**Kick-off: screwdriving arm for the tightening-tool account**

The buyer supplies tightening tools. It wants to offer machine builders a six-axis collaborative arm that carries its own in-line screwdriver and works beside people without a fence. We expect 500 arms a year.

**Work**
- With the bit pointing straight down, reach screws 1,450 mm from the base axis, level with the arm's mounting face.
- The base turns at least 300° each way.
- Hold 10 kg centred at the tool flange, tool and bracket included, in any position and for any length of time.
- Base and shoulder turn at 120°/s.
- The bit follows a screw down by 15 mm while the arm stands still.

**Safety**
- Each joint senses contact. No single fault may disable that.
- The load stays up when power fails.

**Fits to**
- Pedestal: four M8 bolts on a 200 mm circle and two 5 mm pins on a 164 mm circle, 25° from a bolt. The foot stays within 200 × 200 mm, connector excepted.
- Tool flange to ISO 9409-1-50-4-M6; bits to ISO 1173, C6.3.
- Screwdriver: 12 N m, 1.5 kg, 550 mm long with its bit. Clamping neck Ø30 × 64, its lower end 192 mm above the bit's tip; casing up to Ø45. Its two leads, Ø6.5 and Ø5, end in one M23 plug.
- Our controller: 48 V at 2 kW for motion and 24 V for the rest, through one cable with an M23 plug.

**Conditions**
- IP54, 0 to 45 °C.
- At most 42 kg with the screwdriver, so that two people can mount it.
- A technician can change a joint's drive on site without splicing wires.

**Money**
- Works cost of €14,000 without controller and screwdriver, and no more than €200,000 for tooling.

Processes and suppliers are open.

**Design reasoning**

**Where the bit has to be**

The screwdriver decides the arm's proportions. If I hang it in line with the last axis, all 550 mm lie below the flange. With 121 mm from wrist centre to flange, the wrist centre stands about 670 mm above the screw. Links of 845 and 734 mm, pulled dead straight, then reach √(1,579² − 518²) = 1,492 mm, barely more than asked and in the pose where an arm steers worst.

So I hang the tool beside the wrist, parallel to the last axis and 98 mm off it. The tip is now 213 mm below the flange, 192 mm plus 21 mm for the mount, and the wrist centre 334 mm above the screw. With the forearm level, the upper arm rises 181.5 mm from the shoulder axis and covers 825 mm. The bit reaches 825 + 734 + 98 = 1,657 mm, and at 1,450 mm the elbow is still well bent. The price is wrist travel: the tool can strike the wrist or its own plug. While it is fitted, the controller keeps J5 within 15° to 90° and J6 within −38° to 165°.

**What the shoulder must hold**

Fully stretched, the flange is 1.70 m from the shoulder axis. The payload gives 10 × 9.81 × 1.70 = 167 N m, and I estimate 175 N m for the links: 342 N m, without end. At the elbow the payload gives 10 × 9.81 × 0.855 = 84 N m and the forearm about 47 N m, so 131 N m.

Every joint gets a hollow strain-wave gear, a frameless 48 V motor, a spring-applied brake, two encoders and a drive board, in a row round a cable tube. J1 takes a complete size 32 gear unit, J3 a size 25 and the three wrist joints a size 17. J3's gear bears 140 N m on average, and its motor gives 1.75 × 121 × 0.7 = 148 N m. The wrist drives give 0.5 × 101 × 0.7 = 35 N m, against 12 N m from the payload at J5 and 12 N m from the screwdriver.

J2 is the hard one. Size 32 bears 281 N m and fails. A complete size 40 unit is about Ø170, which would swell the Ø164 shoulder to some Ø190. I buy only the size 40 cup, toothed ring and wave generator, and build them into a turned case with a crossed roller bearing 80 × 120 × 16. That fits the Ø142 of J1's module. At 160:1 the J1 motor gives 3.8 × 160 × 0.65 = 395 N m, so motor, brake, boards and sensor stay common to both joints. I cap J2's peak at 500 N m, as the friction under the rim screws passes only 700.

**Feeling a touch through 160:1**

Motor current could show contact for nothing, but gear friction hides small forces. I put a torque sensor at each output: a hub and rim joined by four slit spokes, in steel at J1 and J2 and in 7075 from J3 on. Two gauge bridges feed separate amplifiers and processors. One stops the motor's switching, the other cuts the gate supply, and either can close the brake.

J1's sensor also carries the whole arm's tilt, which reverses as the base turns. Its spokes are 28 mm wide, deepen toward the hub and run into it in a 10 mm blend. I estimate 157 MPa at J2's peak, and 157 × 640 / 500 = 201 MPa when J2's brake stops the arm. 7075 has a fatigue strength of 160 MPa, too little for the part that keeps the arm upright. J2's sensor takes J1's torque as tilt, 157 × 4 × 121 / 500 = 152 MPa when J1's brake stops the stretched arm, with J2's own load on top. So both sensors are made of 42CrMo4, quenched and tempered, and blackened against rust. I put its fatigue strength at 400 MPa, twice the 201. Before release J2's two loads must be summed and both sensors tested for fatigue, and for their feel for contact too, as steel cuts the gauges' signal to a third.

At J4, the payload alone bends the forearm's root with 10 × 9.81 × 0.715 = 70 N m, which I don't want on size 17 spokes alone. A sealed 6813 ball bearing in the housing's mouth takes the forearm. A sleeve leads on to the module, whose own bearing lies 73 mm deeper.

**Links and shells**

The upper arm is a 6061 tube, Ø100 × 2.5, bonded and screwed to turned ends. At 500 N m it sees 500,000 / 18,200 = 27 MPa away from its screw holes; the stress at these has to be worked out. The forearm swings 154 mm sideways because the J5 housing lies beside the wrist centre; that lets the last three axes meet in one point. At its Ø58 waist the payload causes about 5 MPa.

Foot, six housings and forearm make eight different castings. Pressure dies at some €50,000 each would take €400,000, twice the tooling money, and milling from solid would cut most of each block to chips. I sand-cast them in A356 with cores, the housings with 4 mm walls, and leave 2 mm of stock only on machined faces. They are used as cast. The caps are PC-ABS mouldings, 2.8 mm thick. One shoulder cap serves J1 and J2, so caps, collars and light ring need eight moulds. Inside the joints, most of the parts we make are turned from bar or tube, which needs no tooling.

The tool flange carries the ISO pattern. A 10 mm plate on an 11 mm spacer holds a slit collar round the screwdriver's neck. One M5 pinch screw at 7 kN gives about 0.15 × 2 × 7,000 × 0.015 = 32 N m of grip against 12. The bit holder slides 20 mm on the spindle against a spring of 15 to 47 N.

**Wires that turn with the arm**

Slip rings would let the base turn for ever, but nobody asks for that and six sets cost money. The rails and data pair run through the cable tubes, tied at both ends, and twist in between. J1 spreads a full turn each way over 248 mm. The harness is plugged at every drive board.

The screwdriver's leads can't go that way: 6.5 + 5 mm beside a 5.6 mm harness don't fit the wrist's 12 mm bore. They arch outside to a socket whose supply lead is strapped to the forearm.

**Building and changing a joint**

Each module is assembled, wired and run in on the bench. The arm grows from the foot. J1's and J2's modules are screwed to the piece before them, with the rim screws set in from the side, and their housings follow over them. J3's to J5's are first screwed to the link that they turn and slide with it into their housings. J6's goes into its housing alone, and the tool flange is screwed on from the front. The mount screws come in from the rear, and each harness is plugged on the way. Caps and floor plate close it. To change a drive, the technician takes off the caps over its plugs, pulls these, undoes the mount screws, and on J5 the four side screws too, and parts the joint; the screws at the sensor then free the module. J4's harness is taped inside the forearm's far end, so for that drive the J5 housing comes off the forearm as well. J1's lower plug lies in the foot and is reached from below, so for that drive the arm comes off its pedestal. For J6's drive the screwdriver's mount comes off first, because its plate covers two of the flange's screws, and one plug is pulled inside the flange.

**Check against the brief**

- Bit reach: met, 1,657 mm for 1,450. Base travel: met by the arm itself, 360° each way for 300°; the harness's life is to be tested, and so is the screwdriver's supply lead, which runs on outside the arm and winds round it. That run isn't in the model yet, and needs its slack laid out.
- 10 kg held: met by calculation with estimated link weights, 342 of 395 N m at J2 and 131 of 140 N m at J3; these weights, the motors' temperatures and the fatigue life of J1's and J2's sensors are to be confirmed. If the forearm takes more than 140 − 84 = 56 N m, it must get lighter or J3 a larger gear. J3 is the tight one: a 10 kg load centred more than about 90 mm beyond the flange overloads it at full stretch.
- Speed: 120°/s is to be tested at both joints. The motor needs field weakening above about 2,400 rpm; J1 turns it at 20 × 121 = 2,420 rpm, right at that limit, and J2 at 20 × 160 = 3,200 rpm, well beyond it; the torque left there must be calculated first. At full stretch with full load the controller must ramp up gently.
- Bit travel: met, 20 mm for 15.
- Contact sensing and single faults: missed. Two channels run from gauge bridge to stop line, to be tested, but one fault in a joint's travel limit can tear the harness that serves both.
- Load on power failure: met by calculation for an arm at rest; a stop from full speed on the brakes alone is to be tested. The brakes hold 4 × 160 = 640 N m at J2, 2 × 121 = 242 N m at J3 and 0.6 × 101 = 61 N m in the wrist, against 342, 131 and 12 N m. J2's 640 N m comes close to the 700 that its rim screws pass, so their grip must be recalculated, dowels included, before that stop is tried.
- Pedestal, tool flange and bit: met, with four holes for M8 on Ø200, two pin holes on Ø164 at 25°, four M6 on Ø50 and a 6.42 mm hexagon. The foot covers about 178 × 179 of 200 × 200 mm.
- Screwdriver: it fits, within the wrist limits above. At 90° of J5 its motor lead bends tighter than I like, and a cycle that keeps going there will wear it, so its arch must be made wider.
- Supply: a full-speed lift needs (342 × 2.09 + 131 × 3.14) / 0.65 = 1.7 kW before copper losses. I estimate 1.9 of the 2 kW; to be tested, once the losses are calculated and the controller caps the joints' total. One M23 socket takes both voltages.
- IP54 and 0 to 45 °C: to be tested. Caps have foam gaskets, and turning gaps have wipers or, at J4, the sealed bearing. The floor plate still needs a gasket.
- Mass: met, estimated at 37.8 of 42 kg. Steel instead of 7075 in J1's and J2's sensors costs 1.3 kg of it.
- Drive change on site: plugs at every joint, no splicing; to be tried.
- Cost: not costed; quotes must show whether €14,000 an arm and €200,000 for tooling suffice. Sand castings, shared modules and turned parts serve it. J2's built-up gear works against it, with four extra turned parts.

The arm has no hard stops; travel depends on the encoders and the controller. One fault there could catch a hand between tool and wrist, or tear the harness that serves both contact channels. Neither of a joint's encoders shows two full turns by itself, so before release each channel must keep its own count of turns, through a power cut too, and stop the arm within its limits, and this must be tested. How each count outlives the cut has to be worked out. The motor's encoder repeats every 360 / 121 = 3.0° of J1, so the channel that reads it loses its place when the joint runs on under the closing brake, unless its processor stays awake until the arm stands. The model has nothing that counts turns in each channel and stops the arm within its limits.

design.py (build123d, millimetres) builds the pieces and their assembly, and ends with product, the parts list, where each made piece names the folder of its shop programs. Its other words: bodies: what moves as one, the first standing still; joins: how the copies of a body hold; joints: a tree, each at 0 in the pose drawn; stops: copies that meet at the end of a range; couples: gears, screws, belts and cables; springs: their two ends; order: each copy with the way it comes from, and how far; show: about six seconds of the product at work; stands: false if it is held, hung or bolted down; mounted: what a wall, door or bench holds; yearly: how many are made in a year; spec: the ratings, loads, sizes and flows of such a product; drives: what moves each axis; tools: tool points with their payload; unit: two parts of one bought reducer or screw; harnesses: wires and cables with their ends, holds and runs, cut to length. Part 1 of 5:

FILE: design.py
"""Six-axis collaborative arm, long-reach version, with an in-line screwdriver."""

import math
from dataclasses import dataclass, replace
from functools import cache

from build123d import *


# ---------------------------------------------------------------- axes
SHOULDER_HEIGHT = 152.5
UPPER_ARM = 845
FOREARM = 734
WRIST_TO_FLANGE = 121
ELBOW_OFFSET = 34.5
POSE = {1: -120, 2: -18, 3: 140, 4: -6, 5: 59, 6: 0}  # from the upright arm
TRAVEL = {1: 360, 2: 360, 3: 160, 4: 360, 5: 360, 6: 360}  # each way from upright, of the bare arm
TOOL_LIMITS = {5: (15, 90), 6: (-38, 165)}  # set in the controller while the screwdriver is fitted: it clears the arm and its own plug, and its leads stay slack
LIMITS = {n: (-travel, travel) for n, travel in TRAVEL.items()} | TOOL_LIMITS
SPEED = {1: 120, 2: 120, 3: 180, 4: 225, 5: 225, 6: 225}

# ---------------------------------------------------------------- fits and fasteners
SLIP = 0.02  # a side, off a pilot
BOND = 0.03  # a side, glue line of a round seat
WIDE_SLIP = 0.06  # the same, where a joint module or a tube end sits in a milled bore
PRESS = 0.02  # a side, on a pressed seat
RING_FIT = 0.01  # a side, round the bearings' outer rings: the front one slides, the rear one is set with retaining compound
HUB_PRESS = 0.01  # a side, under the brake's keyed hub
JOURNAL_PRESS = 0.005  # a side, k5
LIP_SQUEEZE, SEAL_PRESS = 0.35, 0.1  # a side, of a seal's lip and of its outside
LEAD_IN = 0.5
EDGE_BREAK = 0.4  # the mill takes it off each edge where a machined face meets the skin of a casting
PITCH = {2: 0.4, 2.5: 0.45, 3: 0.5, 4: 0.7, 5: 0.8, 6: 1, 8: 1.25}
CLEAR = {2: 2.4, 2.5: 2.9, 3: 3.4, 4: 4.5, 5: 5.5, 6: 6.6, 8: 9}
HEAD = {2: 3.8, 2.5: 4.5, 3: 5.5, 4: 7, 5: 8.5, 6: 10, 8: 13}
KEY = {2: 1.5, 2.5: 2, 3: 2.5, 4: 3, 5: 4, 6: 5, 8: 6}
DOWEL_D, DOWEL_L, DOWEL_OUT = 3, 8, 3
DOWEL_SLIP = 0.02  # a hole that slides onto a dowel is reamed so much over

# ---------------------------------------------------------------- joint modules
# A module's z runs from the face that its torque sensor seats on toward its drive board; +x points to the housing's branch.
# A pattern is (count, first angle).
SIDE_SCREWS, SIDE_SCREW_Z, SIDE_SEAT_R, SIDE_WEB_T = (66, 114, 246, 294), 83, 45, 9  # they steady the rear of the J5 motor
SPLINE_SCREWS = (12, 0)
HUB_SCREWS = (8, 22.5)
HUB_DOWELS = RIM_DOWELS = (2, 90)
BRAKE_SCREWS = (3, 30)
STANDOFFS = (3, 60)
AMPLIFIER_SCREWS = (4, 45)
SPOKES = 4
SPOKE_RAMP, SPOKE_BLEND = 2, 10  # tapered spokes run up to the hub's face in a blend, for their load reverses
MOTOR_LEAD_ANGLE, BRAKE_LEAD_ANGLE = 90, 45
NOTCH_R, NOTCH_DEPTH = 8, 3.7  # in the drive board's edge: it keeps these leads inside the housing's bores
BEARING_W = 7
SPRING_GAP, SPRING_FREE_H, SPRING_W, SPRING_T = 1.2, 1.9, 2.3, 0.4  # wave spring behind the front bearing
SPIGOT_H = 3
HUB_PILOT_H = 2.5
BOARD_LIFT = 1.5  # air under the amplifiers and the flange board, which touch metal only round their screws
AMPLIFIER_Z = -SPIGOT_H - BOARD_LIFT
FOIL_T, FOIL_W, GAUGE_W = 0.2, 1.6, 2
GAUGE_HEADERS, GAUGE_PINS, GAUGE_PIN_PITCH, GAUGE_PIN_D, GAUGE_HOLE_D = (2, 90), 4, 1.27, 0.4, 0.65  # a header for each bridge
SPLINE_LIP = 2
GEAR_PILOT_H = 1.5
SEAL_W, SEAL_SECTION = 4, 3.5
REAR_WALL, REAR_SHOULDER = 10, 1.5
BRAKE_TEETH, BRAKE_TOOTH_W, BRAKE_PLAY = 12, 3, 0.03  # the disc floats on its hub
HUB_KEY_W, HUB_KEY_L, HUB_KEY_DEPTH = 2, 8, 1.2  # DIN 6885 A
HUB_RING_W, HUB_RING_T, HUB_RING_GAP, HUB_GROOVE_W, HUB_GROOVE_DEPTH = 2, 0.65, 3, 0.7, 0.4
TUBE_BEARING_W = 4
BUSH_WALL, BUSH_NOSE, BUSH_LIP, BUSH_OUT, LONG_BUSH_OUT = 1, 7, 1, 8.5, 38  # the long one is J4's
TIE_HOLE_D, TIE_HOLE_PITCH, TIE_EDGE = 3, 6, 3
BRACKET_T, BRACKET_BEND_R, BRACKET_ANGLE, BRACKET_TAB_W, BRACKET_TIE_Z = 1.5, 1.5, 240, 13, 7.5
TIE_PLATE_POST_L, TIE_PLATE_REACH, TIE_PLATE_W, TIE_PLATE_END_R = 30, 36, 8, 8  # J1, J2
BRIDGE_ANGLE, BRIDGE_W, BRIDGE_R, BRIDGE_SHELF, BRIDGE_M, BRIDGE_PITCH, BRIDGE_THREAD = 150, 24, (28.5, 44.5, 51.5), 6, 3, 14, 6.5  # J1, J2
BRIDGE_LEG_H = 30
PAD_T, PAD_GAP = 1.3, 1  # the thermal pad, free and fitted
STANDOFF_L, STANDOFF_STUD = 14, 6
MOTOR_RING_Z, OUTPUT_RING_Z, RING_TOP = 1, 6, 10.5  # above the brake: the encoder rings' shoulders, and their tracks
RING_HUB_L, RING_SCREW_M, RING_SCREW_L = 4, 2, 3
READER = (5, 6, 3)
READER_ANGLES = (190, 255)  # output, motor
BOARD_T = 1.6
PEG_D, PEG_PITCH, PEG_OFFSET = 3, 16, 3.2  # of the Mega-Fit motor socket
TURNING_GAP = 1
WIPER_W, WIPER_T = 3, 2.5
# The forearm runs in a ball bearing in the mouth of the J4 housing, and a sleeve leads on to the module, which lies deeper
FOREARM_BEARING = (32.5, 42.5, 10)  # 6813: bore radius, outer radius, width
SLEEVE_DEPTH, SLEEVE_BODY_R, SLEEVE_ROOM_R, SLEEVE_RIM_T, SLEEVE_FLOOR_T, SLEEVE_PILOT_R, SLEEVE_BORE_R = 40, 34.5, 30, 8, 6, 21, 18
SLEEVE_BOLT_R, SLEEVE_SCREWS, SLEEVE_M = 25.5, (12, 15), 4
FOREARM_BEARING_Z = TURNING_GAP + 0.05
# J2 lifts the whole arm. Its gear is a cup component set of size 40, built into a case that also holds the output bearing
CUP_BOSS_R, CUP_BOSS_T, CUP_BORE_R, CUP_BOLT_R, CUP_SCREWS, CUP_M = 32, 8.5, 16, 25, (8, 0), 8
CUP_FLANGE_THREAD = 13.5
OUTPUT_BEARING_R, ROLLER_PITCH_R, ROLLER_D = (40, 60), 49.5, 6.1  # crossed rollers, 80 x 120 x 16
OUTPUT_SHOULDER_R, OUTPUT_SHOULDER_T = 46, 2.5  # on both sides of its inner ring
CASE_BORE_R, CASE_M, CASE_THREAD = 54, 6, 12
RETAINER_PILOT_H, RETAINER_GAP, OUTER_RETAINER_T = 2.5, 0.2, 4.5  # the gap lets each retainer clamp its ring
RETAINER_SCREWS = {"Inner": (35.5, (16, 11.25), 3), "Outer": (65, (12, 0), 4)}  # radius, pattern, thread
RETAINER_THREAD = {"Inner": 9, "Outer": 11}
FLUTE_W = 9  # the rim screws go in from the side through these
CARRIER_STEM_L, CARRIER_NECK_R, CARRIER_WALL, CARRIER_TUBE_SEAT = 12, 18, 3, 10
CUP_PLATE_R, CUP_PLATE_T = 53, 1.5  # the seal plate's rim, between gear and winding


@dataclass(frozen=True)
class Boards:
    r: float
    bore_r: float
    post_r: float
    post_m: float
    tracks: tuple  # radii of the output and motor encoder tracks
    amplifier_r: float
    amplifier_post_r: float
    amplifier_m: float
    amplifier_plug_r: float
    gauge_r: float  # of the gauge foil's headers
    bundle_r: float  # of the harness in the cable tube
    plugs: dict  # on the drive board: x, y, turn
    bus: tuple  # nets on the pins of its two bus plugs
    motor_pins: dict
    notches: tuple  # angles


LARGE_BOARDS = Boards(r=41, bore_r=13, post_r=33, post_m=3, tracks=(17.5, 24.5),
                      amplifier_r=39, amplifier_post_r=27, amplifier_m=3, amplifier_plug_r=21, gauge_r=32, bundle_r=3.8,
                      plugs=dict(tube=(-2, -30, 0), branch=(30.5, -3, 90), motor=(0, 23.5, 180), brake=(27.5, 16, 90), sensor=(19.5, 5, 90), winding=(20, 20.5, 90)),
                      bus=("+48V", "+48V", "+48V", "WRIST_48V", "+24V", "BRAKE_24V", "STOP_A", "STOP_B", "GND", "GND", "GND", "GND", "BUS_A", "BUS_B"),
                      motor_pins=dict(U=4, V=2, W=1), notches=(BRAKE_LEAD_ANGLE, MOTOR_LEAD_ANGLE))
SMALL_BOARDS = Boards(r=32, bore_r=8, post_r=24, post_m=2.5, tracks=(12, 17.5),
                      amplifier_r=28, amplifier_post_r=18.5, amplifier_m=2, amplifier_plug_r=16.5, gauge_r=22.5, bundle_r=2.8,
                      plugs=dict(tube=(-2.5, -23, 0), branch=(24, -2.5, 90), motor=(0, 24.5, 0), brake=(22, 11.5, 90), sensor=(15, 2.5, 90), keypad=(14.5, -9.5, 90),
                                 winding=(14.5, 12.5, 90)),
                      bus=("WRIST_48V", "+24V", "BRAKE_24V", "STOP_A", "BUS_A", "STOP_B", "GND", "GND", "GND", "BUS_B"), motor_pins=dict(U=1, V=3, W=4), notches=(55,))


@dataclass(eq=False)
class Drive:
    size: int
    m: float  # screws and dowels of the bolt circles
    screws: int  # in each of the three sets on the outer circle
    gear_r: float
    bolt_r: float
    spline_r: float
    spline_bolt_r: float
    pitch_r: float
    spline_w: float
    roller_w: float
    hat_w: float
    pilot_r: float
    rim_r: float
    rim_t: float
    spoke_t: float
    spoke_w: float
    slit_w: float
    window_corner: float
    hub_r: float
    hub_t: float
    hub_bolt_r: float
    hub_m: float
    output_t: float
    neck_r: float
    plate_t: float
    tube_r: float
    tube_bore_r: float
    tube_journal_r: float
    tube_bearing_r: float
    shaft_bore_r: float
    journal_r: float
    bearing_r: float
    spring_waves: int
    cam_seat_r: float
    seal_r: float
    rotor_bore_r: float
    air_gap_r: float
    stator_r: float
    stack: float
    overhang: float
    slots: int
    flange_t: float
    barrel_r: float
    web_bore_r: float
    web_t: float
    lead_slot: float
    brake_r: float
    brake_hub_r: float  # its bore
    brake_l: float
    brake_bolt_r: float
    brake_m: float
    lengths: dict  # of its screws
    boards: Boards
    ratio: int
    motor_torque: float
    brake_torque: float
    average: float  # the most that the gear bears on average
    peak: float  # and at start and stop
    spoke_taper: float = 0  # from the hub, where tilt bends the spokes most, down to the rim screws' heads
    efficiency: float = 0.7
    cup_l: float = 0  # of a cup gear, from its output face to the circular spline; the other gears are hats

    def __post_init__(self):
        self.turns = -self.ratio if self.cup_l else self.ratio + 1  # of the motor to one of the output: a cup is the output, a hat is fast to the motor housing
        self.rated = min(self.average, int(self.motor_torque * abs(self.turns) * self.efficiency))
        step = 360 / self.screws
        self.gear_screws, self.mount_screws = (self.screws, 0), (self.screws, step / 4)
        self.rim_screws = (self.screws, step / 2)  # driven through the gear's spare holes
        self.mount_dowel = (1, 180 - step / 4)
        self.shaft_bearing = (self.journal_r, self.bearing_r, BEARING_W)
        self.tube_bearing = (self.tube_journal_r, self.tube_bearing_r, TUBE_BEARING_W)
        self.bush_r, self.motor_ring_r, self.output_ring_r = self.tube_bore_r + 0.5, self.brake_hub_r - 0.5, self.tube_journal_r - 0.5
        self.z_spoke = self.spoke_t - SPIGOT_H
        self.z_output = self.hub_t + self.output_t
        self.z_spline = self.z_output + self.cup_l
        if self.cup_l:
            self.z_roller = self.hub_t + OUTPUT_SHOULDER_T
            self.z_retainer = self.z_roller + RETAINER_PILOT_H
            self.z_carrier = self.z_output + CUP_BOSS_T + 0.5
            self.z_motor = self.z_cam = self.z_spline + self.spline_w
            self.z_seal = self.z_motor + 1
            self.z_plate = self.z_seal + CUP_PLATE_T
            self.z_stack = self.z_plate + 1 + self.overhang
        else:
            self.z_roller = self.z_spline + self.spline_w
            self.z_cam = self.z_roller + 1
            self.z_hat = self.z_roller + self.roller_w
            self.z_motor = self.z_hat + self.hat_w
            self.z_seal = self.z_motor - 1
            self.z_plate = self.z_motor + SEAL_W
            self.z_stack = self.z_plate + 1.5 + self.overhang
        self.z_web = self.z_motor + self.flange_t
        self.z_stack_end = self.z_stack + self.stack
        self.z_wall = self.z_stack_end + self.overhang + 2
        self.z_bearing = self.z_wall + REAR_SHOULDER
        self.z_pilot = self.z_bearing + BEARING_W
        self.z_brake = self.z_wall + REAR_WALL
        self.z_hub_end = self.z_brake + 8
        self.z_rings = self.z_brake + self.brake_l
        self.z_tube_bearing = self.z_rings - TUBE_BEARING_W
        self.z_board = self.z_rings + STANDOFF_L

    def screw(self, use):
        return {"Hub": self.hub_m, "Brake": self.brake_m}.get(use, self.m), self.lengths[use]

    def dowel(self):
        return self.m, 2 * self.m + 2


D32 = Drive(size=32, m=5, screws=12, gear_r=71, bolt_r=66, spline_r=55, spline_bolt_r=50, pitch_r=40.6, spline_w=14, roller_w=24.4, hat_w=3.6,
            pilot_r=60, rim_r=54, rim_t=6, spoke_t=18, spoke_taper=3.5, spoke_w=28, slit_w=10.5, window_corner=6,
            hub_r=31, hub_t=16, hub_bolt_r=21, hub_m=8, output_t=20, neck_r=37, plate_t=7,
            tube_r=14, tube_bore_r=11, tube_journal_r=12.5, tube_bearing_r=16, shaft_bore_r=15.2, journal_r=20, bearing_r=26, spring_waves=5, cam_seat_r=21.5, seal_r=22.5,
            rotor_bore_r=31, air_gap_r=37.5, stator_r=50, stack=25, overhang=6, slots=24, flange_t=9, barrel_r=53, web_bore_r=54, web_t=8, lead_slot=12,
            brake_r=44, brake_hub_r=19, brake_l=19, brake_bolt_r=39, brake_m=4, lengths=dict(Hub=20, Spline=30, Gear=35, Rim=20, Mount=16, Brake=20),
            boards=LARGE_BOARDS, ratio=120, motor_torque=3.8, brake_torque=4, average=281, peak=459)
# Sensor, motor, brake and boards are those of size 32. The gear bears 647 N m at start and stop; the drive keeps to a peak that the rim screws' friction passes 1.4 times
D40 = replace(D32, size=40, spline_r=67.5, spline_bolt_r=60, pitch_r=50.8, spline_w=17, cup_l=28.6, roller_w=16, output_t=21.4,
              ratio=160, efficiency=0.65, average=451, peak=500)
SHOULDER_DRIVES = (D32, D40)
D25 = Drive(size=25, m=4, screws=12, gear_r=55, bolt_r=51, spline_r=42.5, spline_bolt_r=38.5, pitch_r=31.8, spline_w=10, roller_w=20.7, hat_w=3.3,
            pilot_r=46, rim_r=41, rim_t=5, spoke_t=12, spoke_w=12, slit_w=3, window_corner=3.5, hub_r=30, hub_t=13, hub_bolt_r=16.5, hub_m=6, output_t=17, neck_r=28, plate_t=6,
            tube_r=11, tube_bore_r=8.5, tube_journal_r=10, tube_bearing_r=12.5, shaft_bore_r=11.8, journal_r=15, bearing_r=21, spring_waves=4, cam_seat_r=16.5, seal_r=17.5,
            rotor_bore_r=20, air_gap_r=27.5, stator_r=38, stack=20, overhang=5, slots=18, flange_t=8, barrel_r=41, web_bore_r=42.5, web_t=6, lead_slot=10,
            brake_r=37, brake_hub_r=14.5, brake_l=17, brake_bolt_r=29, brake_m=3, lengths=dict(Hub=16, Spline=25, Gear=30, Rim=16, Mount=12, Brake=20),
            boards=LARGE_BOARDS, ratio=120, motor_torque=1.75, brake_torque=2, average=140, peak=217)
D17 = Drive(size=17, m=3, screws=8, gear_r=40, bolt_r=37, spline_r=30, spline_bolt_r=27, pitch_r=21.6, spline_w=6.5, roller_w=17, hat_w=3,
            pilot_r=33, rim_r=29.5, rim_t=4.5, spoke_t=12, spoke_w=9, slit_w=3, window_corner=2, hub_r=21.5, hub_t=10, hub_bolt_r=13.5, hub_m=4, output_t=14, neck_r=22, plate_t=5,
            tube_r=8, tube_bore_r=6, tube_journal_r=7.5, tube_bearing_r=10.5, shaft_bore_r=9.8, journal_r=12.5, bearing_r=18.5, spring_waves=4, cam_seat_r=14, seal_r=15,
            rotor_bore_r=16.5, air_gap_r=21.5, stator_r=30, stack=10, overhang=4.5, slots=18, flange_t=6, barrel_r=33, web_bore_r=33.5, web_t=5, lead_slot=8,
            brake_r=27.5, brake_hub_r=12, brake_l=15, brake_bolt_r=23.5, brake_m=2.5, lengths=dict(Hub=12, Spline=20, Gear=25, Rim=14, Mount=10, Brake=16),
            boards=SMALL_BOARDS, ratio=100, motor_torque=0.5, brake_torque=0.6, average=51, peak=70)

# ---------------------------------------------------------------- housings and caps
WALL = 4
CAP_WALL = 2.8
STOCK = 2  # on the machined faces of castings
RUN_OUT = 6  # the lofts run past their end faces by this
SADDLE_PROUD, SADDLE_BLEND = 2.5, 8
SEAM_GAP, GASKET_T = 1, 1.5  # the foam is squeezed by a third
LIP_T, LIP_H = 5, 14
CAP_SCREW_D, CAP_SCREW_L, CAP_SCREW_HEAD, CAP_SCREW_PILOT, CAP_SCREW_DROP = 2.2, 12, 4.4, 1.7, 6
CAP_RIB_W, CAP_RIB_DEPTH, CAP_RIB_DROP = 4, 7.5, 11
GATE_W, GATE_H = 4, 1.2  # the stub that the gate leaves on a cap's rim
SUNK = 0.5  # screw heads below the skin
CROWN_BLEND, CROWN_GROOVE, BEZEL_BLEND, BEZEL_H, BEZEL_STEP = 6, 0.8, 2, 4, 0.6
TONGUE = ((9, 104), (12, 132), (19, 147), (29, 155.5), (50, 166))  # half width, z
TONGUE_PEG_X, TONGUE_PEG_D, TONGUE_PEG_L, TONGUE_RIB_W, TONGUE_BOSS_W, TONGUE_BOSS_TOP = -47.5, 4, 6, 2.2, 10, 101  # it pins the tongue's tip
KEYPAD_R, KEYPAD_T, KEYPAD_LEAD_D = 25, 0.8, 9


@dataclass(eq=False)
class Housing:
    drive: Drive
    rows: tuple  # sections of barrel and cap: z, x of the centre, radius, slant
    seam: int  # the row at which the cap begins
    crown: tuple  # the cap's end: radius at its foot, radius of its flat, height
    cross: float  # z of the branch's axis
    reach: float  # x of the branch's face
    branch_r: float
    wrap: float  # how far the saddle runs round the barrel, degrees
    low: float  # z of the saddle's lower edge
    flare: float  # 1: the saddle is a straight cone; 0: it leaves the branch square
    bore_r: float
    flange_t: float
    margin: float = 6  # from the saddle to the cap's seam
    screws: tuple = (82, 145, 215, 278)
    lip_t: float = LIP_T  # as bored
    depth: float = 0  # of the module behind the mouth
    seat_w: float = WIPER_W  # of the wiper's or the bearing's seat in the mouth

    def __post_init__(self):
        self.z_web = self.depth + self.drive.z_web


TUBE_R, TUBE_WALL = 50, 2.5
TUBE_END_R, TUBE_END_T, TUBE_PILOT_R, TUBE_SLEEVE, TUBE_SLEEVE_WALL, TUBE_GLUE = 59, 8, 48, 30, 4, 0.15
TUBE_BOLT_R, TUBE_BOLTS, TUBE_M = 54.5, (12, 15), 4
TUBE_LOCKS, TUBE_LOCK_Z, TUBE_LOCK_M = (4, 0), 17, 3
COLLAR_WALL, COLLAR_RIBS, COLLAR_SCREW_Y, COLLAR_SCREW_Z, COLLAR_M = 2.4, 6, 4.5, 4.6, 2.5
COLLAR_GAP = 0.7  # the rim stands free of the housing, and so does the gate's vestige under it, 0.5 at most
COLLAR_BLENDS, COLLAR_SEAM = (15, 3), 0.5
COLLAR_INNER_BLENDS = (COLLAR_BLENDS[0] - COLLAR_WALL, 1.5)
COLLAR_PAD_W, COLLAR_PAD_T = 17, 4.4  # behind the screws
SHOULDER_COLLAR = ((72, COLLAR_GAP), (69.5, 11), (59, 29))  # radius, height
ELBOW_COLLAR = ((66, COLLAR_GAP), (64.5, 10), (58, 24))
NECK_R, NECK_L, NECK_SCREWS, NECK_M, NECK_SEAT_R = 31, 14, (6, 30), 4, 35.5  # J5 housing in the forearm

SHOULDER_ROWS = ((-RUN_OUT, 0, 77.5, 0), (50, 0, 81, 7), (98, 0, 82, 16), (146, 0, 80, 24), (169, 1, 75, 19), (189, 1, 66, 11), (207, 0, 54, 3))
SHELL = {
    1: Housing(D32, SHOULDER_ROWS, 3, (53, 45, 9), cross=96, reach=102, branch_r=78, wrap=72, low=14, flare=0.2, bore_r=D32.pilot_r, flange_t=14),
    2: Housing(D40, SHOULDER_ROWS, 3, (53, 45, 9), cross=98, reach=106, branch_r=72, wrap=70, low=18, flare=1, bore_r=TUBE_PILOT_R, flange_t=9),
    3: Housing(D25, ((-RUN_OUT, 0, 61.5, 0), (44, 0, 64, 7), (88, 0, 66, 16), (127, 0, 66, 24), (149, 1, 63, 21), (169, 1, 56, 14), (186, 0, 47, 7)),
              3, (46, 39, 8), cross=85, reach=88, branch_r=66, wrap=70, low=14, flare=1, bore_r=TUBE_PILOT_R, flange_t=9),
    4: Housing(D17, ((-RUN_OUT, 0, 46, 0), (45, 0, 49, 3), (95, 1, 53, 10), (141, 2, 56, 20), (180, 3, 53, 30), (193, 2, 46, 27), (203, -1, 36, 25)),
              4, (35, 30, 4), cross=140, reach=80.5, branch_r=62, wrap=66, low=70, flare=0.2, bore_r=D25.pilot_r, flange_t=11, margin=9,
              depth=SLEEVE_DEPTH, seat_w=FOREARM_BEARING[2] + 0.5),
    5: Housing(D17, ((-RUN_OUT, 0, 45.5, 0), (36, -1, 50, 0), (72, -2, 54, 0), (107, -2, 53, 0), (137, -1, 49, 0), (159, 0, 43, 0), (168, 0, 37.5, 2)),
              5, (36, 29, 6), cross=82, reach=63, branch_r=44, wrap=66, low=16, flare=0.85, bore_r=25, flange_t=5, margin=22, screws=(50, 310), lip_t=3),
    6: Housing(D17, ((-RUN_OUT, 0, 45.5, 0), (20, 0.5, 48.5, 2), (46, 1, 51.5, 6), (75, 2, 53, 12), (105, 2, 52, 20), (131, 2, 47, 11), (148, 1, 40, 4), (160, 0, 33, 0)),
              4, (30, 28, 18), cross=66, reach=72, branch_r=46, wrap=76, low=15, flare=0.2, bore_r=D17.pilot_r, flange_t=10),
}
WRIST_OFFSET = SHELL[6].reach + SHELL[5].cross
FOREARM_ROOT, FOREARM_TIP = SHELL[4].cross, FOREARM - SHELL[5].reach
FOREARM_ROWS = ((FOREARM_ROOT - RUN_OUT, 0, 46.5), (175, 1, 44), (220, 6, 39), (280, 21, 34), (368, 63, 30), (453, 106, 29), (532, 137, 29), (595, 151, 30),
                (636, WRIST_OFFSET, 32), (659, WRIST_OFFSET, 37), (FOREARM_TIP + RUN_OUT, WRIST_OFFSET, 46))  # along J4, sideways, radius
FOREARM_FLANGE_T = 7
TUBE_L = UPPER_ARM - SHELL[2].reach - SHELL[3].reach - 2 * TUBE_END_T

# ---------------------------------------------------------------- foot
FOOT_TURN = 8
FOOT_H = SHOULDER_HEIGHT - SHELL[1].cross
FOOT_SIDE, FOOT_EDGE, FOOT_PLATE_T, FOOT_DRAFT = 172, 10, 14, 3
FOOT_EAR_AT, FOOT_EAR_R, FOOT_EAR_BLEND = 105, 15, 20
FOOT_NECK_R, FOOT_FLARE_R, FOOT_FLARE_H = 76, 112, 36
FOOT_BOLT_R, FOOT_BOLTS, FOOT_BOLT_M, FOOT_SPOT_D, FOOT_SPOT_Z = 100, (4, 45), 8, 18, 13
FOOT_PIN_R, FOOT_PINS, FOOT_PIN_D, FOOT_PIN_DEPTH = 82, (2, 20), 5, 8
FOOT_THREAD = 16  # depth for the rim screws
FOOT_ROOM = ((68, 0), (67, 31), (D32.pilot_r - STOCK + 0.5, 39), (D32.pilot_r - STOCK, FOOT_H))
FLOOR_R, FLOOR_T, FLOOR_RECESS, FLOOR_SCREW_R, FLOOR_SCREWS, FLOOR_M = 77, 2, 2.5, 72.5, (4, 45), 2.5
INLET_Y, INLET_W, INLET_H, INLET_Z, INLET_D, INLET_PITCH, INLET_M = 90, 50, 44, 25, 20, 19.8, 2.5  # M23 flange socket
INLET_PINS = ((6.5, (11, 0)), (3, (5, 36)))  # radius, pattern; the last is the earth

# ---------------------------------------------------------------- tool flange, ISO 9409-1-50-4-M6, in the frame of the J6 module
FLANGE_FACE = SHELL[6].cross - WRIST_TO_FLANGE
FLANGE_R, FLANGE_NECK_L, FLANGE_BOSS_R, FLANGE_BOSS_H = 44, 10, 31.5, 7
FLANGE_RECESS_R, FLANGE_RECESS_H = 15.75, 6
FLANGE_BOLT_R, FLANGE_BOLTS, FLANGE_M, FLANGE_THREAD = 25, (4, 0), 6, 10
FLANGE_PIN, FLANGE_PIN_D, FLANGE_PIN_DEPTH = (1, 135), 6, 7
FLANGE_SCREW_PAIRS, FLANGE_SCREW_Z = ((4, -15), (4, 15)), -15.5
FLANGE_ROOM_R, FLANGE_LEDGE_R, FLANGE_LEDGE_Z, FLANGE_FLOOR_Z = 31.5, 24.5, -36, -39
IO_BOARD_R, IO_SCREW_R, IO_SCREWS, IO_M = 31, 27.5, (4, 22.5), 2.5
IO_PLUG_R, IO_LIGHT_PLUG_R = 13.5, 19
IO_RELIEF_R, IO_RELIEF_W, IO_RELIEF_ARC = 26.3, 10, 54  # the ledge is cut away between the board's four seats
SOCKET_ANGLES, SOCKET_Z, SOCKET_FLAT_R, SOCKET_FLAT_H, SOCKET_M, SOCKET_PITCH = (225, 135), -28, 39.5, 24, 8, 0.5
LIGHT_R, LIGHT_TOP, LIGHT_WALL = 47, -3, 2
LED_W, LED_T, LED_Z, LED_LEAD_ANGLE, LED_LEAD_D = 4, 1.5, -7.5, 315, 4

# ---------------------------------------------------------------- screwdriver, its z down from the flange face
TOOL_OFFSET = 98
SPACER_R, SPACER_T, SPACER_BORE_R = 33, 11, 10
PLATE_T, PLATE_HUB_R, PLATE_END_R = 10, 32, 25
CLAMP_R, CLAMP_H, CLAMP_SLIT, CLAMP_SCREW_R, CLAMP_SCREW_ANGLES, CLAMP_M = 25, 38, 1.5, 20.5, (56, 84, 285), 4
CLAMP_SLEEVE_D, CLAMP_SLEEVE_L = 7, 10
CLAMP_SLIT_ANGLE, PINCH_M, PINCH_R, PINCH_Z, PINCH_SEAT = 250, 5, 20, -24, 7  # half of the collar is free to close
DRIVER_R, DRIVER_NECK_R, DRIVER_THREAD_R = 21, 15, 14
DRIVER_TOP, DRIVER_SEAMS, DRIVER_BAND, DRIVER_GEARBOX = -336, (-255, -163), (-131, -112), (-65, -43)
DRIVER_GLAND, DRIVER_ELBOW_ANGLE, DRIVER_SCREWS = (13, 50), 230, (4, 20)
NOSE_R, NOSE_END, NOSE_TIP_R, NOSE_TIP_END, HOLDER_END, BIT_L, BIT_TIP = 16.5, 115, 8.5, 182, 198, 25, 213
BIT_HEX, HOLDER_HEX = 6.32, 6.42  # across flats, ISO 1173: the shank C6.3 has 6.29 to 6.35, its socket D6.3 6.39 to 6.45
MAGNET_D, MAGNET_T = 5, 3
SPINDLE_R, SPINDLE_SHOULDER, SPINDLE_END, SPINDLE_HEX = 6, 70, 155, 7
HOLDER_START, HOLDER_FLOAT, HOLDER_PIN_D, HOLDER_PIN_Z = 120, 20, 2.5, 149
HOLDER_SPRING = dict(wire=1.2, outer=11, active_coils=14, free_length=60, fitted_length=HOLDER_START - SPINDLE_SHOULDER)  # 15 to 47 N

# ---------------------------------------------------------------- the screwdriver's coupler on the forearm
STRAP_AT, STRAP_W, STRAP_T = 3, 16, 4
SUPPLY_R, SUPPLY_STUB, BACKSHELL_L = 5, 14, 50
COUPLER_AT, COUPLER_WAY = (14, 10, 400), (0.3, 0.05, 1)
COUPLER_FLANGE, COUPLER_PITCH, COUPLER_HOLE_D, COUPLER_TURN, COUPLER_R, COUPLER_L = 42, 33, 3.4, 45, 16, 38
PLUG_ELBOW, PLUG_TAIL, PLUG_TAIL_ANGLE = 76, 76, 174


# ================================================================ helpers
UP = (Align.CENTER, Align.CENTER, Align.MIN)


def sin(degrees):
    return math.sin(math.radians(degrees))


def cos(degrees):
    return math.cos(math.radians(degrees))


def tan(degrees):
    return math.tan(math.radians(degrees))


def polar(r, angle, z=0):
    return (r * cos(angle), r * sin(angle), z)


def angles(pattern):
    count, first = pattern
    return [first + 360 * k / count for k in range(count)]


def radial(angle, r, z):
    """A place on a round piece, its z pointing outward."""
    return Plane(polar(r, angle, z), x_dir=(0, 0, 1), z_dir=polar(1, angle)).location


def chamfered(points):
    """A closed outline in which each corner (r, z, c) is broken by c."""
    out = []
    for before, point, after in zip(points[-1:] + points[:-1], points, points[1:] + points[:1]):
        if len(point) == 2:
            out.append(point)
            continue
        for other in (before, after):
            share = point[2] / math.dist(point[:2], other[:2])
            out.append((point[0] + (other[0] - point[0]) * share, point[1] + (other[1] - point[1]) * share))
    return out


def section(points, plane=Plane.XZ):
    with BuildSketch(plane) as sketch:
        Polygon(*chamfered(list(points)), align=None)
    return sketch.sketch


def ring(r0, r1, z0, z1):
    return section([(r0, z0), (r1, z0), (r1, z1), (r0, z1)])


def strip(points, w):
    """A flat band with round ends, through the points."""
    with BuildSketch(mode=Mode.PRIVATE) as sketch:
        for a, b in zip(points, points[1:]):
            SlotCenterPoint((Vector(a) + Vector(b)) / 2, b, w)
    return sketch.sketch


def holes(r, pattern, d, z0, z1):
    with Locations(*[polar(r, a, min(z0, z1)) for a in angles(pattern)]):
        Cylinder(d / 2, abs(z1 - z0), align=UP, mode=Mode.SUBTRACT)


def sunk(places, *steps):
    """Stepped holes down the -z of each place; each step is (diameter, depth)."""
    with BuildPart(mode=Mode.PRIVATE) as cutter:
        revolve(section([(0, -steps[0][1]), *[(d / 2, -depth) for d, depth in steps], (0, -steps[-1][1])]), Axis.Z)
    with Locations(*places):
        add(cutter.part, mode=Mode.SUBTRACT)


def blind_thread(m, depth):
    core = m - PITCH[m]
    return (m, 0), (m, depth), (core, depth), (core, depth + 2 * PITCH[m])


def countersunk(head, d, depth):
    return (head + 4, -2), (d, (head - d) / 2), (d, depth)


# ================================================================ frames of the links, the housings and the joint modules
LINK = {1: Pos(0, 0, SHOULDER_HEIGHT) * Rot(0, 0, POSE[1])}
LINK[2] = LINK[1] * Pos(0, SHELL[1].reach + SHELL[2].cross, 0) * Rot(0, POSE[2], 0)
LINK[3] = LINK[2] * Pos(0, ELBOW_OFFSET - SHELL[1].reach - SHELL[2].cross, UPPER_ARM) * Rot(0, POSE[3], 0)
LINK[4] = LINK[3] * Rot(0, 0, POSE[4])
LINK[5] = LINK[4] * Pos(0, 0, FOREARM) * Rot(0, POSE[5], 0)
LINK[6] = LINK[5] * Rot(0, 0, POSE[6])
CASING = {
    1: LINK[1] * Plane((0, 0, -SHELL[1].cross), (0, 1, 0), (0, 0, 1)).location,
    2: LINK[2] * Plane((0, -SHELL[2].cross, 0), (0, 0, 1), (0, 1, 0)).location,
    3: LINK[2] * Plane((0, -SHELL[3].cross, UPPER_ARM), (0, 0, -1), (0, 1, 0)).location,
    4: LINK[3] * Plane((0, 0, SHELL[4].cross), (0, 1, 0), (0, 0, -1)).location,
    5: LINK[4] * Plane((0, SHELL[6].reach, FOREARM), (0, 0, -1), (0, 1, 0)).location,
    6: LINK[5] * Plane((0, 0, SHELL[6].cross), (0, 1, 0), (0, 0, -1)).location,
}
MODULE = {n: CASING[n] * Pos(0, 0, h.depth) for n, h in SHELL.items()}
FOOT = Rot(0, 0, FOOT_TURN)
TOOL = LINK[6] * Pos(0, 0, WRIST_TO_FLANGE)
DRIVER = TOOL * Pos(-TOOL_OFFSET, 0, 0)
COUPLER = Plane(COUPLER_AT, x_dir=Vector(0, 1, 0).cross(Vector(COUPLER_WAY)), z_dir=COUPLER_WAY).location
INLET = Plane((0, INLET_Y, INLET_Z), (1, 0, 0), (0, 1, 0)).location
OVER = Rot(180, 0, 0)
BRIDGE = Rot(0, 0, BRIDGE_ANGLE)
CARRIER = {1: FOOT, 2: CASING[1], 3: CASING[4], 4: CASING[4], 5: CASING[6]}  # the piece that each joint's sensor is screwed to
SLEEVE_SEAT = LINK[4].inverse() * CASING[4] * Pos(0, 0, TURNING_GAP)  # on the forearm


def branch(h):
    """The face of a housing's branch, z outward and x toward the cap."""
    return Plane((h.reach, 0, h.cross), (0, 0, 1), (1, 0, 0)).location


def sensor_seat(n):
    """Joint n's module as the piece that carries its sensor sees it."""
    return CARRIER[n].inverse() * MODULE[n]


# ================================================================ sculpted bodies
def between(rows, t):
    """The row at a broken index t, on curves that pass through the rows and never overshoot them."""
    k = min(max(int(t), 0), len(rows) - 2)
    u, b, c = t - k, rows[k], rows[k + 1]
    a = rows[k - 1] if k else [2 * p - q for p, q in zip(b, c)]
    d = rows[k + 2] if k + 2 < len(rows) else [2 * q - p for p, q in zip(b, c)]

    def rate(p, q):
        return 2 * p * q / (p + q) if p * q > 0 else 0

    return [(1 + 2 * u) * (1 - u) ** 2 * q + u * (1 - u) ** 2 * rate(q - p, r - q) + u * u * (3 - 2 * u) * r + u * u * (u - 1) * rate(r - q, s - r)
            for p, q, r, s in zip(a, b, c, d)]


def slant(row):
    z, x, _, tilt = row
    return Plane((x, 0, z), x_dir=(-cos(tilt), 0, -sin(tilt)), z_dir=(-sin(tilt), 0, cos(tilt)))


def inset(rows, wall):
    """The rows of the room that lies one wall inside."""
    sides = []
    for side in (1, -1):
        line = [Vector(x + side * r, z + side * r * tan(tilt)) for z, x, r, tilt in rows]
        ways = [(line[min(k + 1, len(line) - 1)] - line[max(k - 1, 0)]).normalized() for k in range(len(line))]
        sides.append([p + Vector(-w.Y, w.X) * (side * wall) for p, w in zip(line, ways)])
    return [((a.Y + b.Y) / 2, (a.X + b.X) / 2, (a.X - b.X) / 2, math.degrees(math.atan2(a.Y - b.Y, a.X - b.X))) for a, b in zip(*sides)]


def loop(points, spans=6):
    """A smooth closed curve through the points, in several spans: small faces keep the booleans quick."""
    count, step = len(points), len(points) // spans

    def heading(k):
        return ((points[(k + 1) % count] - points[k - 1]) * 8 - points[(k + 2) % count] + points[k - 2]) / 12

    return Wire([Edge.make_spline([points[(k + i) % count] for i in range(step + 1)], [heading(k), heading(k + step)],
                                  parameters=list(range(step + 1)), scale=False) for k in range(0, count, step)])


def even(rows, count):
    """Broken indices at even steps of the rows' first column."""
    fine = [k / 200 for k in range(200 * (len(rows) - 1) + 1)]
    along = {t: between(rows, t)[0] for t in fine}
    return [min(fine, key=lambda t: abs(along[t] - rows[0][0] - (rows[-1][0] - rows[0][0]) * k / (count - 1))) for k in range(count)]


@cache
def lofted(h, wall, stations):
    """A body through slanted round sections."""
    return Solid.make_loft([loop([Vector(x + r * cos(a), r * sin(a), z + r * cos(a) * tan(tilt)) for a in angles((24, 195))])
                            for z, x, r, tilt in inset([between(h.rows, t) for t in stations], wall)])


def barrel(h, wall=0):
    return lofted(h, wall, tuple(even(h.rows, 13)))


def dome(h, wall=0):
    """The cap's share of the barrel; on J5, for the tongue's sake, the barrel's whole length."""
    return barrel(h, wall) if h is SHELL[5] else lofted(h, wall, tuple(h.seam + (len(h.rows) - 1 - h.seam) * k / 4 for k in range(-1, 5)))


def on_barrel(h, angle, z, proud=0):
    low, high = 0, len(h.rows) - 1
    for _ in range(30):
        t = (low + high) / 2
        centre, x, r, tilt = between(h.rows, t)
        low, high = (t, high) if centre + r * cos(angle) * tan(tilt) < z else (low, t)
    return Vector(x + (r + proud) * cos(angle), (r + proud) * sin(angle), z)


def seam_z(h, angle):
    z, _, r, tilt = h.rows[h.seam]
    return z + r * cos(angle) * tan(tilt)


@cache
def saddle(h, wall=0):
    """The branch: round at its face, it spreads into a raised, round-cornered patch on the barrel and steps softly down."""
    def patch(grow, proud):
        points = []
        for a in angles((48, -86)):
            full = (abs(cos(a)) ** 7 + abs(sin(a)) ** 7) ** (-1 / 7)
            angle = (h.wrap + math.degrees(grow / h.rows[2][2])) * full * cos(a)
            top, low = seam_z(h, angle) - h.margin + grow, h.low - grow
            points.append(on_barrel(h, angle, (top + low) / 2 + full * sin(a) * (top - low) / 2, proud))
        return points

    def flank(share):
        points = []
        for p in rim:
            x = h.reach + RUN_OUT + (p.X - h.reach - RUN_OUT) * share
            t, far, near = (h.reach - x) / (h.reach - p.X), math.hypot(p.Y, p.Z - h.cross), h.branch_r - wall
            r = near + (far - near) * (h.flare * t + (1 - h.flare) * t * t)
            points.append(Vector(x, p.Y * r / far, h.cross + (p.Z - h.cross) * r / far))
        return loop(points)

    rim, foot = patch(-wall, SADDLE_PROUD - wall), patch(SADDLE_BLEND - wall, -SADDLE_PROUD - wall)
    flanks = [flank(k / 3) for k in range(4)]
    root = loop([Vector(-15, 0.6 * p.Y, h.cross + 0.6 * (p.Z - h.cross)) for p in foot])
    step = Shell.make_loft([flanks[-1], loop(foot), root], ruled=True)
    return Solid(Shell([Face(flanks[0]), *Shell.make_loft(flanks).faces(), *step.faces(), Face(root)])).fix()


def past(plane):
    """All that lies beyond a plane."""
    return Solid.make_box(500, 500, 250, plane.shift_origin(plane.from_local_coords((-250, -250, 0))))


def cap_zone(h, gap=0):
    """What belongs to the cap: all beyond the seam, and on J5 the tongue down the front."""
    with BuildPart(mode=Mode.PRIVATE) as zone:
        add(past(slant(h.rows[h.seam]).offset(gap)))
        if h is SHELL[5]:
            extrude(tongue(gap), amount=80, dir=(-1, 0, 0))
    return zone.part


def tongue(gap):
    side = [*TONGUE, (TONGUE[-1][0], TONGUE[-1][1] + 20)]
    with BuildSketch(Plane.YZ.offset(SHELL[5].rows[5][1])) as outline:
        Polygon(*side, *[(-w, z) for w, z in side[::-1]], align=None)
        fillet(outline.vertices().group_by(Axis.Y)[0], 8)
        fillet([v for v in outline.vertices() if side[1][1] - 1 < v.Y < side[3][1] + 1], 20)
        if gap:
            offset(amount=-gap)
    return outline.sketch


def crown(h, wall=0):
    """The cap's blended end; on J6 it steps in to the keypad's bezel."""
    foot_r, top_r, height = h.crown
    slope, start, top = (foot_r - top_r) / height, -0.5 - wall, height - wall
    foot_r -= wall * math.hypot(1, slope)
    flank = [(foot_r - z * slope, z) for z in (start, top)]
    if h is SHELL[6] and not wall:
        r, z = top_r + BEZEL_H * slope, top - BEZEL_H
        flank[1:] = [(r, z), (r - BEZEL_STEP, z), (top_r - BEZEL_STEP, top)]
    with BuildPart(mode=Mode.PRIVATE) as end:
        revolve(section([(0, start), *flank, (0, top)]), Axis.Z)
        fillet(end.edges().sort_by(Axis.Z)[-1], BEZEL_BLEND if h is SHELL[6] else CROWN_BLEND - wall)
    return slant(h.rows[-1]).location * end.part.solid()


def crown_groove(h):
    r = h.crown[0] + 0.3
    with BuildPart(mode=Mode.PRIVATE) as groove:
        revolve(section([(r, -CROWN_GROOVE), (r + CROWN_GROOVE, CROWN_GROOVE), (r - CROWN_GROOVE, CROWN_GROOVE)]), Axis.Z)
    return slant(h.rows[-1]).location * groove.part

def cap_ribs(h):
    """Ribs that run down inside the cap, reach into the housing's lip and take the screws."""
    _, x, r, tilt = h.rows[h.seam]
    ribs = []
    for angle in h.screws:
        outer, tip, top = r - h.lip_t - 0.1, seam_z(h, angle) - CAP_RIB_DROP, h.rows[-1][0] + 30
        shoulder, grow = seam_z(h, angle) + 3.5, (top - tip) * tan(0.6)
        with BuildPart(mode=Mode.PRIVATE) as rib:
            extrude(section([(outer - CAP_RIB_DEPTH, tip), (outer - 0.15, tip, 1), (outer, shoulder), (r + 5, shoulder), (r + 5, top),
                             (outer - CAP_RIB_DEPTH - grow, top)]), amount=10, both=True)
            extrude(section([(-CAP_RIB_W / 2, tip), (CAP_RIB_W / 2, tip), (CAP_RIB_W / 2 + grow, top), (-CAP_RIB_W / 2 - grow, top)], Plane.YZ),
                    amount=r + 10, both=True, mode=Mode.INTERSECT)
        ribs.append(Pos(x, 0, 0) * Rot(0, 0, angle) * rib.part)
    return ribs + [tongue_peg()] if h is SHELL[5] else ribs


def tongue_peg():
    """A peg under the tip of the J5 cap's tongue, on a rib; it slides into a hole in the housing."""
    r, tip, root, top = TONGUE_PEG_D / 2 - 0.05, TONGUE_BOSS_TOP - TONGUE_PEG_L, TONGUE[0][1] + 2 * SEAM_GAP, TONGUE[-1][1]
    grow, half = (top - root) * tan(0.6), TONGUE_RIB_W / 2
    with BuildPart(mode=Mode.PRIVATE) as peg:
        revolve(section([(0, tip), (r - 0.05, tip, 0.8), (r, TONGUE_BOSS_TOP), (r + grow, top), (0, top)]), Axis.Z)
        extrude(section([(-half, root), (half, root), (half + grow, top), (-half - grow, top)], Plane.YZ), amount=15, dir=(-1, 0, 0))
    return Pos(TONGUE_PEG_X, 0, 0) * peg.part


def cap_screw_places(h):
    places = []
    for angle in h.screws:
        p, x = on_barrel(h, angle, seam_z(h, angle) - CAP_SCREW_DROP), h.rows[h.seam][1]
        places.append(Pos(x, 0, 0) * radial(angle, math.hypot(p.X - x, p.Y) - SUNK, p.Z))
    return places


def forearm_section(t):
    """The plane and the radius of the forearm at a broken row index."""
    z, y, r = between(FOREARM_ROWS, t)
    z2, y2, _ = between(FOREARM_ROWS, t + 0.01)
    way = (0, y2 - y, z2 - z) if 0 < t < len(FOREARM_ROWS) - 1 else (0, 0, 1)
    return Plane((0, y, z), x_dir=(1, 0, 0), z_dir=way), r


@cache
def forearm_body(wall=0):
    wires = []
    for k in range(2 * len(FOREARM_ROWS) - 1):
        plane, r = forearm_section(k / 2)
        r = min(r - wall, NECK_R - 3) if wall and plane.origin.Z > FOREARM / 2 else r - wall
        wires.append(loop([plane.from_local_coords(polar(r, a)) for a in angles((16, 20))], spans=4))
    return Solid.make_loft(wires)


def along_branch(h, r, x0, x1):
    return Solid.make_cylinder(r, x1 - x0, Plane((x0, 0, h.cross), x_dir=(0, 0, 1), z_dir=(1, 0, 0)))


@cache
def cored_room(h):
    """The room that a housing's sand core leaves: a ring at the mouth, the module's web, the branch's flange and the cap's lip stand into it."""
    d, (_, x, r, _) = h.drive, h.rows[h.seam]
    front, back = h.z_web - STOCK, h.z_web + d.web_t + 0.8 * STOCK
    with BuildPart(mode=Mode.PRIVATE) as web:
        revolve(ring(d.web_bore_r - STOCK, 150, front, back), Axis.Z)
        add(along_branch(h, h.bore_r + (8 if h.depth else -5), 0, 160) - Solid.make_cylinder(d.gear_r + 4, 250), mode=Mode.SUBTRACT)
        if h is SHELL[5]:
            with BuildSketch(Plane.XY.offset(SIDE_SCREW_Z)):
                Circle(150)
                Circle(d.barrel_r - STOCK, mode=Mode.SUBTRACT)
                Rectangle(160, 2 * h.bore_r - 4, align=(Align.MIN, Align.CENTER), mode=Mode.SUBTRACT)
            extrude(amount=SIDE_WEB_T / 2, both=True)
            with BuildSketch(Plane.XY.offset(SIDE_SCREW_Z)):
                with Locations((TONGUE_PEG_X - 10, 0)):
                    SlotCenterToCenter(20, TONGUE_BOSS_W)
            extrude(amount=TONGUE_BOSS_TOP - SIDE_SCREW_Z)
    with BuildPart(mode=Mode.PRIVATE) as lip:
        add(past(slant(h.rows[h.seam]).offset(-LIP_H)))
        add(Solid.make_cylinder(r - h.lip_t - STOCK, 500, Plane((x, 0, 0))), mode=Mode.SUBTRACT)
        if h is not SHELL[5]:
            add(past(Plane.YZ.offset(x + r * cos(72))), mode=Mode.SUBTRACT)
    with BuildPart(mode=Mode.PRIVATE) as room:
        add(saddle(h, WALL))
        add(past(Plane.YZ.offset(h.reach - h.flange_t)), mode=Mode.SUBTRACT)
        add(barrel(h, WALL))
        add(web.part, mode=Mode.SUBTRACT)
        add(lip.part, mode=Mode.SUBTRACT)
        add(along_branch(h, h.bore_r - (0 if h is SHELL[5] else STOCK), h.reach - h.flange_t - 1, h.reach + 45))
        add(past(Plane((0, 0, TURNING_GAP + h.seat_w + 2), z_dir=(0, 0, -1))), mode=Mode.SUBTRACT)
        revolve(ring(0, d.gear_r - 0.5, -35, h.seat_w + 7), Axis.Z)
    return room.part


# ================================================================ castings
def mouth_profile(h):
    """What is bored from a housing's mouth: the seat of the wiper or the forearm's bearing, room for the gear, the web's face and its pilot bore."""
    d = h.drive
    seat, free = FOREARM_BEARING[1] + RING_FIT if h.depth else d.gear_r + WIPER_T, d.gear_r + 0.8
    return [(seat, TURNING_GAP, LEAD_IN), (seat, TURNING_GAP + h.seat_w), (free, TURNING_GAP + h.seat_w),
            (free, h.z_web), (d.web_bore_r, h.z_web) if h.depth else (d.web_bore_r, h.z_web, LEAD_IN), (d.web_bore_r, h.z_web + d.web_t)]


def lip_bore(h):
    """The bore that centres the cap's ribs: the middle of its lower end, and its radius. It stops short of the web."""
    z, x, r, tilt = h.rows[h.seam]
    under_lip = round(z - (r - h.lip_t) * tan(tilt) - LIP_H / cos(tilt) - 0.2, 1)
    return (x, 0, max(under_lip, h.z_web + h.drive.web_t + STOCK)), r - h.lip_t


def pilot_bore(place, r, depth):
    sunk([place], (2 * (r + LEAD_IN), 0), (2 * r, LEAD_IN), (2 * r, depth))


def dowel_depth(d):
    """Of the holes that the rim dowels are pressed into."""
    return d.dowel()[1] - d.m + 1


def sensor_holes(n, depth):
    """Threads and dowel holes for joint n's torque sensor."""
    d, seat = SHELL[n].drive, sensor_seat(n)
    sunk([seat * Pos(polar(d.bolt_r, a)) for a in angles(d.rim_screws)], *blind_thread(d.m, depth))
    sunk([seat * Pos(polar(d.bolt_r, a)) for a in angles(RIM_DOWELS)], (d.m, 0), (d.m, dowel_depth(d)))


def side_screw_places():
    return [radial(a, SIDE_SEAT_R, SIDE_SCREW_Z) for a in SIDE_SCREWS]


def neck_screw_places():
    return [branch(SHELL[5]) * radial(a, NECK_SEAT_R, NECK_L / 2) for a in angles(NECK_SCREWS)]


def housing(n):
    h, d = SHELL[n], SHELL[n].drive
    back, (lip_end, lip_r) = h.z_web + d.web_t, lip_bore(h)
    with BuildPart() as part:
        add(saddle(h))
        add(past(Plane.YZ.offset(h.reach)), mode=Mode.SUBTRACT)
        add(barrel(h))
        if n == 5:
            revolve(section([(0, 0), (NECK_R - SLIP, 0), (NECK_R - SLIP, NECK_L, LEAD_IN), (0, NECK_L)], Plane(branch(h) * Plane.XZ.location)),
                    Axis((0, 0, h.cross), (1, 0, 0)))
        add(cap_zone(h), mode=Mode.SUBTRACT)
        add(cored_room(h), mode=Mode.SUBTRACT)
        # mouth, module seat and the face under the mount screws
        revolve(section([(0, -20), (100, -20), (100, TURNING_GAP), *mouth_profile(h), (d.gear_r + 0.5, back), (d.gear_r + 0.5, back + STOCK), (0, back + STOCK)]),
                Axis.Z, mode=Mode.SUBTRACT)
        holes(d.bolt_r, d.mount_dowel, DOWEL_D + DOWEL_SLIP, h.z_web, back)
        holes(d.bolt_r, d.mount_screws, CLEAR[d.m], h.z_web, back)
        with Locations(lip_end):
            Cylinder(lip_r, 100, align=UP, mode=Mode.SUBTRACT)
        if n == 5:
            sunk(side_screw_places(), (HEAD[3] + 0.5, -25), (HEAD[3] + 0.5, 0), (CLEAR[3], 0), (CLEAR[3], 15))
            holes(0, (1, 0), 2 * (d.barrel_r + SLIP), back, SIDE_SCREW_Z + SIDE_WEB_T)
            sunk(neck_screw_places(), (NECK_M, 0), (NECK_M, 12))
            # the mount screws and their driver pass the bored lip and the second web
            holes(d.bolt_r, d.mount_screws, HEAD[d.m] + 0.5, SIDE_SCREW_Z - SIDE_WEB_T, SIDE_SCREW_Z + SIDE_WEB_T)
            holes(TONGUE_PEG_X, (1, 0), TONGUE_PEG_D, TONGUE_BOSS_TOP - TONGUE_PEG_L - 2, TONGUE_BOSS_TOP)
        else:
            pilot_bore(branch(h), h.bore_r, h.flange_t + 0.5)
        if n in (2, 3):
            sunk([branch(h) * Pos(polar(TUBE_BOLT_R, a)) for a in angles(TUBE_BOLTS)], *blind_thread(TUBE_M, h.flange_t + 2))
        if n in (1, 4, 6):
            sensor_holes(2 if n == 1 else n - 1, h.flange_t + 2)
        sunk(cap_screw_places(h), *countersunk(CAP_SCREW_HEAD, CAP_SCREW_D + 0.2, 8))
    return part.part


def forearm_screw_places():
    return [LINK[4].inverse() * MODULE[5] * place for place in neck_screw_places()]


def forearm_room():
    with BuildPart(mode=Mode.PRIVATE) as room:
        add(forearm_body(WALL))
        add(past(Plane((0, 0, FOREARM_ROOT + FOREARM_FLANGE_T), z_dir=(0, 0, -1))), mode=Mode.SUBTRACT)
        revolve(ring(0, SLEEVE_PILOT_R - STOCK, FOREARM_ROOT - 45, FOREARM_ROOT + FOREARM_FLANGE_T + 1), Axis.Z)
    return room.part


def make_forearm():
    with BuildPart() as part:
        add(forearm_body())
        with Locations((0, 0, FOREARM_ROOT)):
            Box(500, 500, FOREARM_TIP - FOREARM_ROOT, align=UP, mode=Mode.INTERSECT)
        revolve(ring(0, SLEEVE_BODY_R, FOREARM_ROOT - TURNING_GAP, FOREARM_ROOT), Axis.Z)  # this land shuts the bearing's inner ring in
        add(forearm_room(), mode=Mode.SUBTRACT)
        pilot_bore(SLEEVE_SEAT, SLEEVE_PILOT_R, FOREARM_FLANGE_T + 2)
        sunk([SLEEVE_SEAT * Pos(polar(SLEEVE_BOLT_R, a)) for a in angles(SLEEVE_SCREWS)], *blind_thread(SLEEVE_M, FOREARM_FLANGE_T + 3))
        pilot_bore(Pos(0, WRIST_OFFSET, FOREARM_TIP), NECK_R, NECK_L + 1)
        sunk(forearm_screw_places(), (2 * NECK_M + 2, -12), (2 * NECK_M + 2, -0.6), (2 * NECK_M, 0), *countersunk(2 * NECK_M, CLEAR[NECK_M], 7)[1:])
    return part.part


def forearm_sleeve_profile():
    journal, shoulder = FOREARM_BEARING[0] + HUB_PRESS, FOREARM_BEARING_Z + FOREARM_BEARING[2]
    face, rim, pilot, room = TURNING_GAP, SLEEVE_DEPTH - SLEEVE_RIM_T, SLEEVE_PILOT_R - SLIP, SLEEVE_DEPTH - SPIGOT_H - 1
    return [(SLEEVE_BORE_R, face - SPIGOT_H, 1), (pilot, face - SPIGOT_H, LEAD_IN), (pilot, face), (journal, face, LEAD_IN), (journal, shoulder), (SLEEVE_BODY_R, shoulder, 0.3),
            (SLEEVE_BODY_R, rim), (D17.gear_r, rim, 0.3), (D17.gear_r, SLEEVE_DEPTH, 0.3), (D17.pilot_r, SLEEVE_DEPTH, LEAD_IN), (D17.pilot_r, room), (SLEEVE_ROOM_R, room, 0.3),
            (SLEEVE_ROOM_R, face + SLEEVE_FLOOR_T), (SLEEVE_BORE_R, face + SLEEVE_FLOOR_T, 1)]


def make_forearm_sleeve():
    with BuildPart() as part:
        revolve(section(forearm_sleeve_profile()), Axis.Z)
        holes(SLEEVE_BOLT_R, SLEEVE_SCREWS, CLEAR[SLEEVE_M], TURNING_GAP, TURNING_GAP + SLEEVE_FLOOR_T)
        sensor_holes(4, SLEEVE_RIM_T)
    return part.part
